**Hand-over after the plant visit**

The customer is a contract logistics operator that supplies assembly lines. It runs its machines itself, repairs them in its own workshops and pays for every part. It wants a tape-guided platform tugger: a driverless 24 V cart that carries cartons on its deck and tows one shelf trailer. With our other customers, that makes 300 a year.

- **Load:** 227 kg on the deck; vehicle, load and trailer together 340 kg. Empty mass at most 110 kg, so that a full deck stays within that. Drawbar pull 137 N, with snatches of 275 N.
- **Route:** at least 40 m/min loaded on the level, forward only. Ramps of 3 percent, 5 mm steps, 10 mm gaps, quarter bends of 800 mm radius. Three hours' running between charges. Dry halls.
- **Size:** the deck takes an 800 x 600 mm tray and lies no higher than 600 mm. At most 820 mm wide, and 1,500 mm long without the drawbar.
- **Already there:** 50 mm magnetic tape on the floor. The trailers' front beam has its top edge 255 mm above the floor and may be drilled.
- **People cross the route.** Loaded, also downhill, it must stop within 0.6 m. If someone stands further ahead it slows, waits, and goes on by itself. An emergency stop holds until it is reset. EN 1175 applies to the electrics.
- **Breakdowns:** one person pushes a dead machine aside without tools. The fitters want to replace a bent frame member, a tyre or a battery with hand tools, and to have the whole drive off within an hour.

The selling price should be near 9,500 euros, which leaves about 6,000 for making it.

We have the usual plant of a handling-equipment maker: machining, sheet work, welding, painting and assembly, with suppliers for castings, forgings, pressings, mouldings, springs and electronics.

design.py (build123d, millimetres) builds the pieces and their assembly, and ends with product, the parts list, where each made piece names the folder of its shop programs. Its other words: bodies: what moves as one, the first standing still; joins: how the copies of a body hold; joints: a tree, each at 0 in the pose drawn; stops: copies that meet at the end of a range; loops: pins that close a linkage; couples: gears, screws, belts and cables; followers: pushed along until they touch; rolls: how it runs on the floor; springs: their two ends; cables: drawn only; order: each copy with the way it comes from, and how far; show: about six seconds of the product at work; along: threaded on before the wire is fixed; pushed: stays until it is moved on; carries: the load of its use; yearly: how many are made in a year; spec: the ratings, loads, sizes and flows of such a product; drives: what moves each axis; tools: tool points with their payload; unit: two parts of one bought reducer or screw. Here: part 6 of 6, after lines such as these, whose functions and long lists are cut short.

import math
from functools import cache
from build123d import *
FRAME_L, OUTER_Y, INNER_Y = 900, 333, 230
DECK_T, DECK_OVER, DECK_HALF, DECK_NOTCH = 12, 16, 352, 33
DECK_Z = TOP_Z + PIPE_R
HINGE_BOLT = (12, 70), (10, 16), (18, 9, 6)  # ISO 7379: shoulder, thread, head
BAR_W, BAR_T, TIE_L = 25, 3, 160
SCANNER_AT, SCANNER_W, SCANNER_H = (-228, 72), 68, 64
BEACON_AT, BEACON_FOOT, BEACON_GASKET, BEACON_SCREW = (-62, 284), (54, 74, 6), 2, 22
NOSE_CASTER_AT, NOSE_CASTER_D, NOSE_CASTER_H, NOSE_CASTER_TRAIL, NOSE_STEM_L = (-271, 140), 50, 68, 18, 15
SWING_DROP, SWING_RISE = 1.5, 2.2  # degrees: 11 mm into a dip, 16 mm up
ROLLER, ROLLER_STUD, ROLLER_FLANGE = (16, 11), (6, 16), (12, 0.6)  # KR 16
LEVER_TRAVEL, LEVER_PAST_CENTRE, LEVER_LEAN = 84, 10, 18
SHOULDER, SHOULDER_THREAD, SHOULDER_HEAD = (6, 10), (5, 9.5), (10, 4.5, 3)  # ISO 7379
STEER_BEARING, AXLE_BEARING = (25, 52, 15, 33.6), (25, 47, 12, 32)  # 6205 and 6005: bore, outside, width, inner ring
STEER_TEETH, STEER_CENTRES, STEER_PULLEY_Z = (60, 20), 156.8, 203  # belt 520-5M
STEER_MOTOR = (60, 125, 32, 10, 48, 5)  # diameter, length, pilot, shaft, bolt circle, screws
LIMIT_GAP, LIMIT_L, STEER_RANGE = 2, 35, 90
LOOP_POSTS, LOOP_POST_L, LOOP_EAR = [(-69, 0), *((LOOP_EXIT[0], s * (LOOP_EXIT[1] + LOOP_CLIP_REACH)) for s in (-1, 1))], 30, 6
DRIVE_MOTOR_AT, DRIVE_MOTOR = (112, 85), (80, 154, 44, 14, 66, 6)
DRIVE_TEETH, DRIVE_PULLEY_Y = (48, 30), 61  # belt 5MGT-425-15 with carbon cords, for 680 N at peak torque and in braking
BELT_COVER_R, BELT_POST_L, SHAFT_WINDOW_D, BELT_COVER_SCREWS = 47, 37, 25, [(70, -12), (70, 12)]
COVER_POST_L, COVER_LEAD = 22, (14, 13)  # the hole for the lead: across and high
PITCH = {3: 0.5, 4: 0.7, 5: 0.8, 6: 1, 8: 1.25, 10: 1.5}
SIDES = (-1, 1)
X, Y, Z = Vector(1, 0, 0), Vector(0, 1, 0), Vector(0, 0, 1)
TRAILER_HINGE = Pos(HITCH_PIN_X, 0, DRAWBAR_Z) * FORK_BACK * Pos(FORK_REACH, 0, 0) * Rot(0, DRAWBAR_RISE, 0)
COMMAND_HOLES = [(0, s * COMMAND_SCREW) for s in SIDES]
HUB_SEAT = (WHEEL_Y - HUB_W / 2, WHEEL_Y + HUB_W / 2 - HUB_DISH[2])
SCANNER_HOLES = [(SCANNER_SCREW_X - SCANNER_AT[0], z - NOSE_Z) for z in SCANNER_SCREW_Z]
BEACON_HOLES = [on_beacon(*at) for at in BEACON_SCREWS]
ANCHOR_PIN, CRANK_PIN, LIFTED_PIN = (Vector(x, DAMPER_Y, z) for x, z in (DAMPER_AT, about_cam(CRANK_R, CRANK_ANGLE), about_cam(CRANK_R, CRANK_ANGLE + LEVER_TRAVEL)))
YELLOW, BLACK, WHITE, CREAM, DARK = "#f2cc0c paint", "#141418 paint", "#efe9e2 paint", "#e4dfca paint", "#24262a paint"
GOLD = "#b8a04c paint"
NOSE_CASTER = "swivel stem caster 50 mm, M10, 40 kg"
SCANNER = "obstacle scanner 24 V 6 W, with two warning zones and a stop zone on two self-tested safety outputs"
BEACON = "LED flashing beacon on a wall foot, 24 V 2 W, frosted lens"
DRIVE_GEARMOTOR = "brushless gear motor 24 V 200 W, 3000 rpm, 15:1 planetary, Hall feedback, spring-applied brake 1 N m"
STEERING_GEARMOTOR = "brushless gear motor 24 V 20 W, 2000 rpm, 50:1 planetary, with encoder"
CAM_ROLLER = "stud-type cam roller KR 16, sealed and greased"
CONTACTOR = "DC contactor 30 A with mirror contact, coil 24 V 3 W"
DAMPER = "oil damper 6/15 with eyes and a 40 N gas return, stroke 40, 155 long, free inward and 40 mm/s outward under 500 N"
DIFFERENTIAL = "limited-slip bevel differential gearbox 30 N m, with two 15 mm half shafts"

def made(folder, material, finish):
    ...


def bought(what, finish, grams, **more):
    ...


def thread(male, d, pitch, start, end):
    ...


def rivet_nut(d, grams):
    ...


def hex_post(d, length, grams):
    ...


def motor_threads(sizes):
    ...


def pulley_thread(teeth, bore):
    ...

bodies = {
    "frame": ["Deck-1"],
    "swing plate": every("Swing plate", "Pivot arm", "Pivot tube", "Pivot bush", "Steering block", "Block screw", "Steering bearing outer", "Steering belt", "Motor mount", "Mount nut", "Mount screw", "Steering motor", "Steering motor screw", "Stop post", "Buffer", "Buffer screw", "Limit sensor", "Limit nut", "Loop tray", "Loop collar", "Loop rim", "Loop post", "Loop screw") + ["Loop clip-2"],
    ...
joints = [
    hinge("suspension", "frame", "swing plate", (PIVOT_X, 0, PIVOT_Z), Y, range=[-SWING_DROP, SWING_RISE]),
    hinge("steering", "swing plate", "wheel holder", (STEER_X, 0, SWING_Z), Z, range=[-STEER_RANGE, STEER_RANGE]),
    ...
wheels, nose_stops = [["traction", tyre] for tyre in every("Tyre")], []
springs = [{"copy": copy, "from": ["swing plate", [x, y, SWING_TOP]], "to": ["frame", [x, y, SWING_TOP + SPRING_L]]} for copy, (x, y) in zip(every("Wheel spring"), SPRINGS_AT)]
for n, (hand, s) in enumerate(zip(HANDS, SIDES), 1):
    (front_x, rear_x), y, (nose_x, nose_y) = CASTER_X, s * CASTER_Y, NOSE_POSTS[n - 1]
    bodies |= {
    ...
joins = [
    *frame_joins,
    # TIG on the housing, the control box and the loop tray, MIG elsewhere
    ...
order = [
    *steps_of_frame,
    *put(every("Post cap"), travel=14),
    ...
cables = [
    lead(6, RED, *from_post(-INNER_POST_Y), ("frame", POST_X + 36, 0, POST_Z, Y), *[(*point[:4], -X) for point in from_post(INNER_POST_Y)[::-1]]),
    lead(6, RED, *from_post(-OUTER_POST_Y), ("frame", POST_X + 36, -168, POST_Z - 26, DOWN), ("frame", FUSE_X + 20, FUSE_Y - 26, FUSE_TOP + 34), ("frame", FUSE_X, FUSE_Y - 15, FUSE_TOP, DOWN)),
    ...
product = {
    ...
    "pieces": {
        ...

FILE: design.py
        "Drawbar eye": made("drawbar_eye", "mild steel S235", GOLD),
        "End plate": made("end_plate", "mild steel S235", GOLD),
        "Drawbar tube": made("drawbar_tube", "mild steel S235", GOLD),
        "Drawbar fork": made("drawbar_fork", "mild steel S235", GOLD),
        "Trailer bracket": made("trailer_bracket", "mild steel S235", GOLD),
        "Bracket ear": made("bracket_ear", "mild steel S235", GOLD),
        "Hinge bolt": bought("shoulder screw ISO 7379 12 x 70, M10", "zinc steel", 87, threads=[thread(True, 10, PITCH[10], (0, 0, 0), (0, 0, -HINGE_BOLT[1][1]))]),
        "Hinge nut": {"bought": "ISO7040 M10"},
        "Trailer bolt": {"bought": "ISO7380 M8x20", "finish": "zinc steel"},
        "Trailer nut": {"bought": "ISO4032 M8"},
        "Battery tray": made("battery_tray", "steel DC01", BLACK),
        "Tray clip": made("clip", "steel DC01", "zinc steel"),
        "Tray screw": {"bought": "ISO7380 M4x8"},
        "Tray nut": {"bought": "CLINCH M4"},
        "Battery": bought("sealed AGM lead-acid battery 12 V 35 Ah, size U1, for use on its side", "#8d8d90 plastic", 10800),
        "Battery bar": made("battery_bar", "mild steel S235", BLACK),
        "Tie rod": {"bought": f"ROD M6x{TIE_L}"},
        "Rod nut": {"bought": "CLINCH M6"},
        "Tie nut": {"bought": "DIN315 M6"},
        "Terminal boot": bought("battery terminal boot", "black rubber", 2, material="rubber"),
        "Battery fuse": bought("MIDI fuse 30 A, 32 V, in a covered holder", "black plastic", 35),
        "Fuse screw": {"bought": "ISO7380 M4x10"},
        "Fuse nut": {"bought": "CLINCH M4"},
        "Lead clamp": bought("self-adhesive cable clamp for a 13 mm bundle", "black plastic", 2.5, material="PA6"),
        "Housing side": made("housing_side", "steel DC01", WHITE),
        "Housing top": made("housing_top", "steel DC01", WHITE),
        "Cheek": made("cheek", "aluminium 5052-H32", CREAM),
        "Cheek nut": {"bought": "CLINCH M4"},
        "Cheek screw": {"bought": "ISO7380 M4x8"},
        "Housing nut": rivet_nut(4, 0.9),
        "Housing screw": {"bought": "ISO7380 M4x12"},
        "Panel": made("panel", "aluminium 5052-H32", "#1c1c20 paint"),
        "Panel nut": {"bought": "CLINCH M4"},
        "Panel screw": {"bought": "ISO7380 M4x6", "finish": "blackened steel"},
        "Start button": bought("push button 22 mm, green, 24 V 2 A", "#19b58a plastic", 25, threads=[thread(True, 22, 1, (0, 0, 0), (0, 0, -16))]),
        "Stop button": bought("push button 22 mm, red, 24 V 2 A", "#e8283c plastic", 25, threads=[thread(True, 22, 1, (0, 0, 0), (0, 0, -16))]),
        "Ready lamp": bought("LED pilot lamp 22 mm, white, 24 V 20 mA", "#fff4e8 plastic", 20, threads=[thread(True, 22, 1, (0, 0, 0), (0, 0, -16))]),
        "Reset button": bought("push button 22 mm, yellow, 24 V 2 A", "#f2e470 plastic", 25, threads=[thread(True, 22, 1, (0, 0, 0), (0, 0, -16))]),
        "Key switch": bought("selector switch 22 mm, 24 V 2 A", "black plastic", 35, threads=[thread(True, 22, 1, (0, 0, 0), (0, 0, -16))]),
        "Legend plate": bought("legend plate for a 22 mm emergency stop", "#f0e040 plastic", 4),
        "Emergency stop": bought("emergency stop button 22 mm, 40 mm mushroom, 2 NC, 24 V 4 A", "#a01428 plastic", 60, threads=[thread(True, 22, 1, (0, 0, 0), (0, 0, -16))]),
        "Button nut": bought("panel nut M22 x 1", "zinc steel", 6, threads=[thread(False, 22, 1, (0, 0, 0), (0, 0, 4))]),
        "Fault lamp": bought("LED pilot lamp 16 mm, red, 24 V 20 mA", "#8c2028 plastic", 10, threads=[thread(True, 16, 1, (0, 0, 0), (0, 0, -16))]),
        "Lamp nut": bought("panel nut M16 x 1", "zinc steel", 3.5, threads=[thread(False, 16, 1, (0, 0, 0), (0, 0, 4))]),
        "Course display": bought("snap-in three-digit course selector with display, 5 V 0.1 A", "#e6d8dc plastic", 50, material="ABS"),
        "Battery gauge": bought("snap-in battery gauge and hour meter, 24 V 20 mA", "#ececec plastic", 80, material="ABS"),
        "Rocker switch": bought("snap-in lit rocker switch, 24 V 2 A", "#d8c8c8 plastic", 12, material="PA6"),
        "Toggle switch": bought("miniature toggle switch, 24 V 2 A", "chrome", 6, threads=[thread(True, 6, 0.75, (0, 0, -3), (0, 0, 5))]),
        "Toggle nut": bought("panel nut M6 x 0.75", "chrome", 0.4, threads=[thread(False, 6, 0.75, (0, 0, 0), (0, 0, 2))]),
        "Scanner": bought(SCANNER, "black plastic", 200, threads=[thread(False, 4, 0.7, (x, s * SCANNER_W / 2, z), (x, s * (SCANNER_W / 2 - 10), z)) for s in SIDES for x, z in SCANNER_HOLES]),
        "Scanner window": bought(SCANNER, "#e08a40 plastic", 10),
        "Scanner lid": bought(SCANNER, "#c9c3a8 plastic", 30),
        "Scanner bracket": made("scanner_bracket", "aluminium 5052-H32", "aluminium"),
        "Bracket nut": {"bought": "CLINCH M4"},
        "Bracket screw": {"bought": "ISO7380 M4x8"},
        "Scanner screw": {"bought": "ISO7380 M4x8"},
        "Beacon": bought(BEACON, "#f0eee8 plastic", 80, threads=[thread(False, 4, 0.7, (x, y, BEACON_GASKET), (x, y, 10)) for x, y in BEACON_HOLES]),
        "Beacon lens": bought(BEACON, "#d4d6dc plastic", 22),
        "Beacon gasket": bought(BEACON, "black rubber", 8),
        "Beacon screw": {"bought": "ISO7380 M4x10"},
        "Bumper rail": made("bumper_rail", "aluminium 6063-T6", WHITE),
        "Bumper rubber": made("bumper_rubber", "rubber EPDM", "#3a3a40 rubber"),
        "Ribbon switch": bought("self-adhesive safety ribbon switch 332 mm with 8k2 end resistor, 24 V 10 mA", "black plastic", 25, material="PVC"),
        "Bumper screw": {"bought": "ISO7380 M4x10"},
        "Bumper nut": {"bought": "CLINCH M4"},
        "Bumper clamp": bought("self-adhesive cable clamp for a 5 mm lead", "black plastic", 2, material="PA6"),
        "Nose beam": made("nose_beam", "steel DC01", WHITE),
        "Nose post": made("nose_post", "aluminium 6061-T6", "black anodised aluminium"),
        "Nose plunger": made("nose_plunger", "free-cutting steel 11SMnPb30", "blackened steel"),
        "Nose spring": made("nose_spring", "spring steel", "blackened steel"),
        "Plunger pin": {"bought": "ISO2338 5x22"},
        "Nose caster stem": bought(NOSE_CASTER, "zinc steel", 45, threads=[thread(True, 10, 1.5, (0, 0, NOSE_CASTER_H), (0, 0, NOSE_CASTER_H + NOSE_STEM_L))]),
        "Nose caster fork": bought(NOSE_CASTER, "zinc steel", 85),
        "Nose wheel": bought(NOSE_CASTER, "#3a3e40 rubber", 45),
        "Post screw": bought("flat-head connector screw M8 x 16, head 22 mm", WHITE, 18, threads=[thread(True, 8, 1.25, (0, 0, 0), (0, 0, -16))]),
        "Chassis": made("chassis", "structural steel S355", WHITE),
        "Chassis end": made("chassis_end", "structural steel S355", WHITE),
        "Cam boss": made("cam_boss", "structural steel S355", WHITE),
        "Control box": made("control_box", "steel DC01", CREAM),
        "Box front": made("box_front", "steel DC01", CREAM),
        "Box back": made("box_back", "steel DC01", CREAM),
        "Box nut": rivet_nut(5, 1.3),
        "Box screw": {"bought": "ISO7380 M5x12"},
        "Box lid": made("box_lid", "aluminium 5052-H32", CREAM),
        "Lid nut": {"bought": "CLINCH M4"},
        "Lid screw": {"bought": "ISO7380 M4x6"},
        "Hold bar": made("hold_bar", "structural steel S355", CREAM),
        "Hold plate": made("saddle", "steel DC01", "zinc steel"),
        "Hold screw": {"bought": "ISO4762 M6x10"},
        "Chassis grommet": bought("rubber grommet 15 x 20 for 2 mm sheet", "black rubber", 2, material="rubber"),
        "Box grommet": bought("rubber grommet 20 x 25 for 1.2 mm sheet", "black rubber", 2.5, material="rubber"),
        "Lead grommet": bought("rubber grommet 7 x 10 for 2 mm sheet", "black rubber", 0.6, material="rubber"),
        "Control board": made("control_board", "FR4", "green"),
        "Control standoff": {"bought": "STANDOFF M3x12"},
        "Control screw": {"bought": "ISO7045 M3x8"},
        "Traction driver": bought("brushless motor driver 24 V, 12 A, 25 A peak, with dynamic braking", "#30343a paint", 330),
        "Steering driver": bought("brushless servo driver 24 V, 3 A, 6 A peak", "#30343a paint", 140),
        "Contactor": bought(CONTACTOR, "black plastic", 150),
        "Second contactor": bought(CONTACTOR, "black plastic", 150),
        "Precharge resistor": bought("aluminium-housed resistor 47 ohm 25 W", "aluminium", 16),
        "Safety relay": bought("two-channel safety relay 24 V 2 W, three safety contacts, manual reset with contactor monitoring", "#e8c820 plastic", 170),
        "Edge relay": bought("safety-edge relay for 8k2 edges, 24 V 1.5 W, two safety contacts", "#e8c820 plastic", 100),
        "Module nut": {"bought": "CLINCH M4"},
        "Module screw": {"bought": "ISO7380 M4x8"},
        "Main breaker": bought("panel circuit breaker with switch, 15 A, 32 V DC", "black plastic", 45, threads=[thread(True, 22, 1, (0, 0, 0), (0, 0, -16))]),
        "Charge socket": bought("three-pole charging socket 22 mm, 24 V 15 A, with drive-inhibit contact", "black plastic", 25, threads=[thread(True, 22, 1, (0, 0, 0), (0, 0, -16))]),
        "Sounder": bought("panel sounder 22 mm, 24 V 20 mA", "black plastic", 20, threads=[thread(True, 22, 1, (0, 0, 0), (0, 0, -16))]),
        "Wall nut": bought("panel nut M22 x 1", "zinc steel", 6, threads=[thread(False, 22, 1, (0, 0, 0), (0, 0, 4))]),
        "Battery inlet": bought("keyed two-pole battery receptacle 50 A", "#b01c1c plastic", 40, material="PC"),
        "Battery plug": bought("keyed two-pole battery plug 50 A", "#b01c1c plastic", 35, material="PC"),
        "Inlet nut": {"bought": "CLINCH M4"},
        "Inlet screw": {"bought": "ISO7380 M4x25"},
        "Swing plate": made("swing_plate", "structural steel S355", DARK),
        "Pivot arm": made("pivot_arm", "structural steel S355", DARK),
        "Pivot tube": made("pivot_tube", "mild steel S235", DARK),
        "Pivot pin": made("pivot_pin", "steel C45", "zinc steel"),
        "Pivot bush": bought("flanged plain bearing 16 x 18 x 12, PTFE-lined", "bronze", 7),
        "Cam bush": bought("flanged plain bearing 16 x 18 x 12, PTFE-lined", "bronze", 7),
        "Pivot clip": {"bought": "DIN6799 12"},
        "Guide pin": made("guide_pin", "free-cutting steel 11SMnPb30", "zinc steel"),
        "Wheel spring": made("wheel_spring", "spring steel", "blackened steel"),
        "Guide top screw": {"bought": "ISO7380 M6x12"},
        "Guide washer": bought("washer ISO 7094 M6", "zinc steel", 5),
        "Guide foot screw": {"bought": "ISO7380 M6x12"},
        "Cam shaft": made("cam_shaft", "steel C45", "zinc steel"),
        "Cam": made("cam", "steel C45", "blackened steel"),
        "Cam screw": {"bought": "ISO4026 M6x10"},
        "Roller stud": bought(CAM_ROLLER, "steel", 9, threads=[thread(True, 6, 1, (0, 0, -8), (0, 0, -ROLLER_STUD[1]))]),
        "Cam roller": bought(CAM_ROLLER, "steel", 10),
        "Roller nut": {"bought": "ISO4035 M6"},
        "Lever hub": made("lever_hub", "structural steel S355", BLACK),
        "Lever arm": made("lever_arm", "structural steel S355", BLACK),
        "Pedal": made("pedal", "structural steel S355", BLACK),
        "Stop finger": made("stop_finger", "structural steel S355", BLACK),
        "Rocker hub": made("rocker_hub", "structural steel S355", BLACK),
        "Pedal rocker": made("pedal_rocker", "structural steel S355", BLACK),
        "Pedal tread": made("pedal_tread", "structural steel S355", BLACK),
        "Damper crank": made("damper_crank", "structural steel S355", BLACK),
        "Damper anchor": made("damper_anchor", "structural steel S355", WHITE),
        "Damper tube": bought(DAMPER, BLACK, 75),
        "Damper rod": bought(DAMPER, "chrome", 25),
        "Damper screw": bought("shoulder screw ISO 7379 6 x 10, M5", "blackened steel", 6, threads=[thread(True, SHOULDER_THREAD[0], PITCH[5], (0, 0, 0), (0, 0, -SHOULDER_THREAD[1]))]),
        "Lever bolt": {"bought": "ISO4762 M6x35", "finish": "blackened steel"},
        "Lever nut": {"bought": "ISO7040 M6", "finish": "blackened steel"},
        "Stop nut": {"bought": "CLINCH M6"},
        "Stop screw": {"bought": "ISO4762 M6x8"},
        "Steering block": made("steering_block", "aluminium 6061-T6", "aluminium"),
        "Steering shaft": made("steering_shaft", "steel C45", "blackened steel"),
        "Wheel holder": made("wheel_holder", "mild steel S235", DARK),
        "Holder cheek": made("holder_cheek", "mild steel S235", DARK),
        "Sensor guard": made("sensor_guard", "aluminium 5052-H32", WHITE),
        "Block screw": {"bought": "ISO7380 M6x12"},
        "Steering bearing inner": {"bought": "BEARING 6205"},
        "Steering bearing outer": {"bought": "BEARING 6205"},
        "Bearing spacer": made("bearing_spacer", "mild steel S235", "blackened steel"),
        "Shaft screw": {"bought": "ISO4762 M6x12"},
        "Steering key": bought("parallel key DIN 6885 A 6 x 6 x 18", "steel", 5),
        "Axle key": bought("parallel key DIN 6885 A 6 x 6 x 18", "steel", 5),
        "Steering pulley": bought("timing pulley 60-5M-15, bored 25 with a 6 mm keyway", "aluminium", 370),
        "Steering nut": bought("self-locking shaft nut KM5, M25 x 1.5", "steel", 30, threads=[thread(False, 25, 1.5, (0, 0, 0), (0, 0, 7))]),
        "Loop tray": made("loop_tray", "aluminium 5052-H32", DARK),
        "Loop collar": made("loop_collar", "aluminium 6063-T6", DARK),
        "Loop rim": made("loop_rim", "aluminium 5052-H32", DARK),
        "Loop post": hex_post(4, LOOP_POST_L, 10),
        "Loop screw": {"bought": "ISO7380 M4x10"},
        "Loop arm": made("loop_arm", "steel DC01", "zinc steel"),
        "Loop stud": {"bought": "STUD M4x10"},
        "Loop clip": bought("rubber-lined P-clip DIN 3016, 13 x 12", "zinc steel", 6),
        "Loop nut": {"bought": "ISO10511 M4"},
        "Steering belt": bought("timing belt 520-5M-15", "black rubber", 30, material="rubber"),
        "Motor mount": made("motor_mount", "mild steel S235", DARK),
        "Mount nut": {"bought": "CLINCH M5"},
        "Mount screw": {"bought": "ISO4762 M5x10"},
        "Steering motor": bought(STEERING_GEARMOTOR, "#3c3f44 paint", 1000, threads=motor_threads(STEER_MOTOR)),
        "Steering motor shaft": bought(STEERING_GEARMOTOR, "steel", 32),
        "Steering motor screw": {"bought": "ISO4762 M5x12"},
        "Steering pinion": bought("timing pulley 20-5M-15, bore 10", "aluminium", 35, threads=pulley_thread(STEER_TEETH[1], STEER_MOTOR[3])),
        "Steering pinion screw": {"bought": "ISO4026 M5x6"},
        "Stop dog": made("stop_dog", "free-cutting steel 11SMnPb30", "zinc steel"),
        "Dog screw": {"bought": "ISO4762 M6x16"},
        "Stop post": made("stop_dog", "free-cutting steel 11SMnPb30", "zinc steel"),
        "Buffer": bought("rubber sleeve 11 x 20 x 20, 70 Shore A", "black rubber", 5, material="rubber"),
        "Buffer screw": {"bought": "ISO4762 M6x16"},
        "Cable bush": bought("nylon snap bush for a 16 mm hole, bore 14", "black plastic", 0.7, material="PA6"),
        "Limit sensor": bought("short inductive proximity switch M12 x 1, 4 mm, 24 V 10 mA", "nickel", 25, threads=[thread(True, 12, 1, (0, 0, 0), (0, 0, LIMIT_L))]),
        "Limit nut": bought("sensor nut M12 x 1", "nickel", 4, threads=[thread(False, 12, 1, (0, 0, 0), (0, 0, 4))]),
        "Differential": bought(DIFFERENTIAL, "blackened steel", 750),

        "Half shaft": bought(DIFFERENTIAL, "steel", 250, threads=[thread(False, 6, 1, (0, 0, HUB_SEAT[1] - 0.5), (0, 0, HUB_SEAT[1] - 18.5))]),
        "Bearing cartridge": made("bearing_cartridge", "aluminium 6061-T6", "aluminium"),
        "Axle bearing inner": {"bought": "BEARING 6005"},
        "Axle bearing outer": {"bought": "BEARING 6005"},
        "Cartridge screw": {"bought": "ISO4762 M4x10"},
        "Wheel hub": made("wheel_hub", "aluminium 6061-T6", "aluminium"),
        "Tyre": made("tyre", "TPU", "#1e1e20 rubber"),
        "Wheel washer": bought("washer ISO 7094 M6", "blackened steel", 5),
        "Wheel screw": {"bought": "ISO4762 M6x16", "finish": "blackened steel"},
        "Axle pulley": bought("timing pulley 48-5MGT-15, bored 25 with a 6 mm keyway", "aluminium", 220, threads=pulley_thread(DRIVE_TEETH[0], AXLE_BEARING[0])),
        "Axle pulley screw": {"bought": "ISO4026 M5x10"},
        "Drive belt": bought("urethane timing belt with carbon cords, 5MGT-425-15", "black rubber", 25, material="rubber"),
        "Drive motor": bought(DRIVE_GEARMOTOR, "#7c8084 paint", 2700, threads=motor_threads(DRIVE_MOTOR)),
        "Drive motor shaft": bought(DRIVE_GEARMOTOR, "steel", 75),
        "Drive motor screw": {"bought": "ISO4762 M6x16"},
        "Drive pinion": bought("timing pulley 30-5MGT-15, bore 14", "aluminium", 85, threads=pulley_thread(DRIVE_TEETH[1], DRIVE_MOTOR[3])),
        "Drive pinion screw": {"bought": "ISO4026 M5x10"},
        "Belt cover": made("belt_cover", "ABS", "black plastic"),
        "Belt cover post": hex_post(4, BELT_POST_L, 12.5),
        "Belt cover screw": {"bought": "ISO7380 M4x8"},
        "Guard screw": {"bought": "ISO4762 M4x8"},
        "Sensor standoff": {"bought": "STANDOFF M3x8"},
        "Sensor board": made("sensor_board", "FR4", "green"),
        "Sensor cover": made("sensor_cover", "ABS", "#e8e6de plastic"),
        "Cover post": hex_post(3, COVER_POST_L, 4.5),
        "Sensor screw": {"bought": "ISO7045 M3x8"},
        "Sensor clamp": bought("self-adhesive cable clamp for a 5 mm lead", "black plastic", 2, material="PA6"),
        "Command sensor": bought("magnetic command sensor, north and south outputs, 5 V 10 mA", "black plastic", 35, threads=[thread(False, 4, 0.7, (x, y, 0), (x, y, 10)) for x, y in COMMAND_HOLES]),
        "Command screw": {"bought": "ISO7380 M4x8"},
    },
    "bodies": bodies,
    "joins": joins,
    "joints": joints,
    "stops": [
        {"joint": "suspension", "at": -SWING_DROP, "between": ["Swing plate-1", "Guide washer-1"]},
        {"joint": "suspension", "at": SWING_RISE, "between": ["Swing plate-1", "Guide pin-1"]},
        {"joint": "foot lever", "at": 0, "between": ["Stop finger-1", "Stop screw-1"]},
        {"joint": "foot lever", "at": LEVER_TRAVEL, "between": ["Stop finger-1", "Stop screw-2"]},
        *nose_stops,
    ],
    "loops": [{"between": ["damper rod", "lever"], "at": list(CRANK_PIN), "axis": list(Y)}],
    "couples": [
        {"follows": "steering motor", "drive": "steering", "between": ["Steering pinion-1", "Steering pulley-1"], "belt": "Steering belt-1"},
        {"follows": "drive motor", "drive": "traction", "between": ["Drive pinion-1", "Axle pulley-1"], "belt": "Drive belt-1"},
        {"follows": "right half shaft", "drive": "left half shaft", "ratio": -1, "between": ["Half shaft-2", "Half shaft-1"], "unit": True},
    ],
    "followers": [{"joint": "suspension", "between": ["Swing plate-1", "Cam roller-1"], "pushed": True}],
    "springs": springs,
    "rolls": {"along": [-1, 0, 0], "wheels": wheels, "driven_by": "traction"},
    "drives": [
        # 0.64 N m x 15 x 48 / 30, less losses: 208 N at the tyres; 49 m/min, which the controller caps at 42
        # At a friction of 0.6 they grip to 226 N, and to 208 N over the crest of a 3 percent ramp, up which 340 kg need 167 N
        {"joint": "traction", "by": ["Drive motor-1", "Drive motor shaft-1"], "rated": 13, "peak": 26, "speed": 750, "brake": True},
        # 0.095 N m x 50 x 60 / 20, less losses
        {"joint": "steering", "by": ["Steering motor-1", "Steering motor shaft-1"], "rated": 10, "peak": 20, "speed": 80, "brake": False},
    ],
    "tools": [{"on": "Deck-1", "at": [FRAME_L / 2, 0, DECK_Z + DECK_T], "payload_kg": 227}],  # vehicle, load and trailer together 340 kg at most
    "carries": [{"on": ["Deck-1"], "newtons": 2230}],
    "cables": cables,
    "order": order,
    "show": [
        {"move": {"steering": 70}, "seconds": 0.9},
        {"move": {"steering": -70}, "seconds": 1.6},
        {"move": {"steering": 0}, "seconds": 0.9},
        {"light": True, "seconds": 0.3},
        {"move": {"traction": 900}, "seconds": 2.4},
        {"move": {"foot lever": LEVER_TRAVEL, "hitch": 40}, "seconds": 1},
    ],
    "spec": {
        "grams": 86000,  # estimate: 27 kg drive unit, 22 kg of batteries, 37 kg of cart and drawbar
        "volts": 24,
        "loads": [{"on": "Drawbar fork-1", "newtons": 275, "way": [1, 0, 0], "at": list(TRAILER_HINGE.position)}],  # a snatch of twice the rated pull of 137 N
    },
}
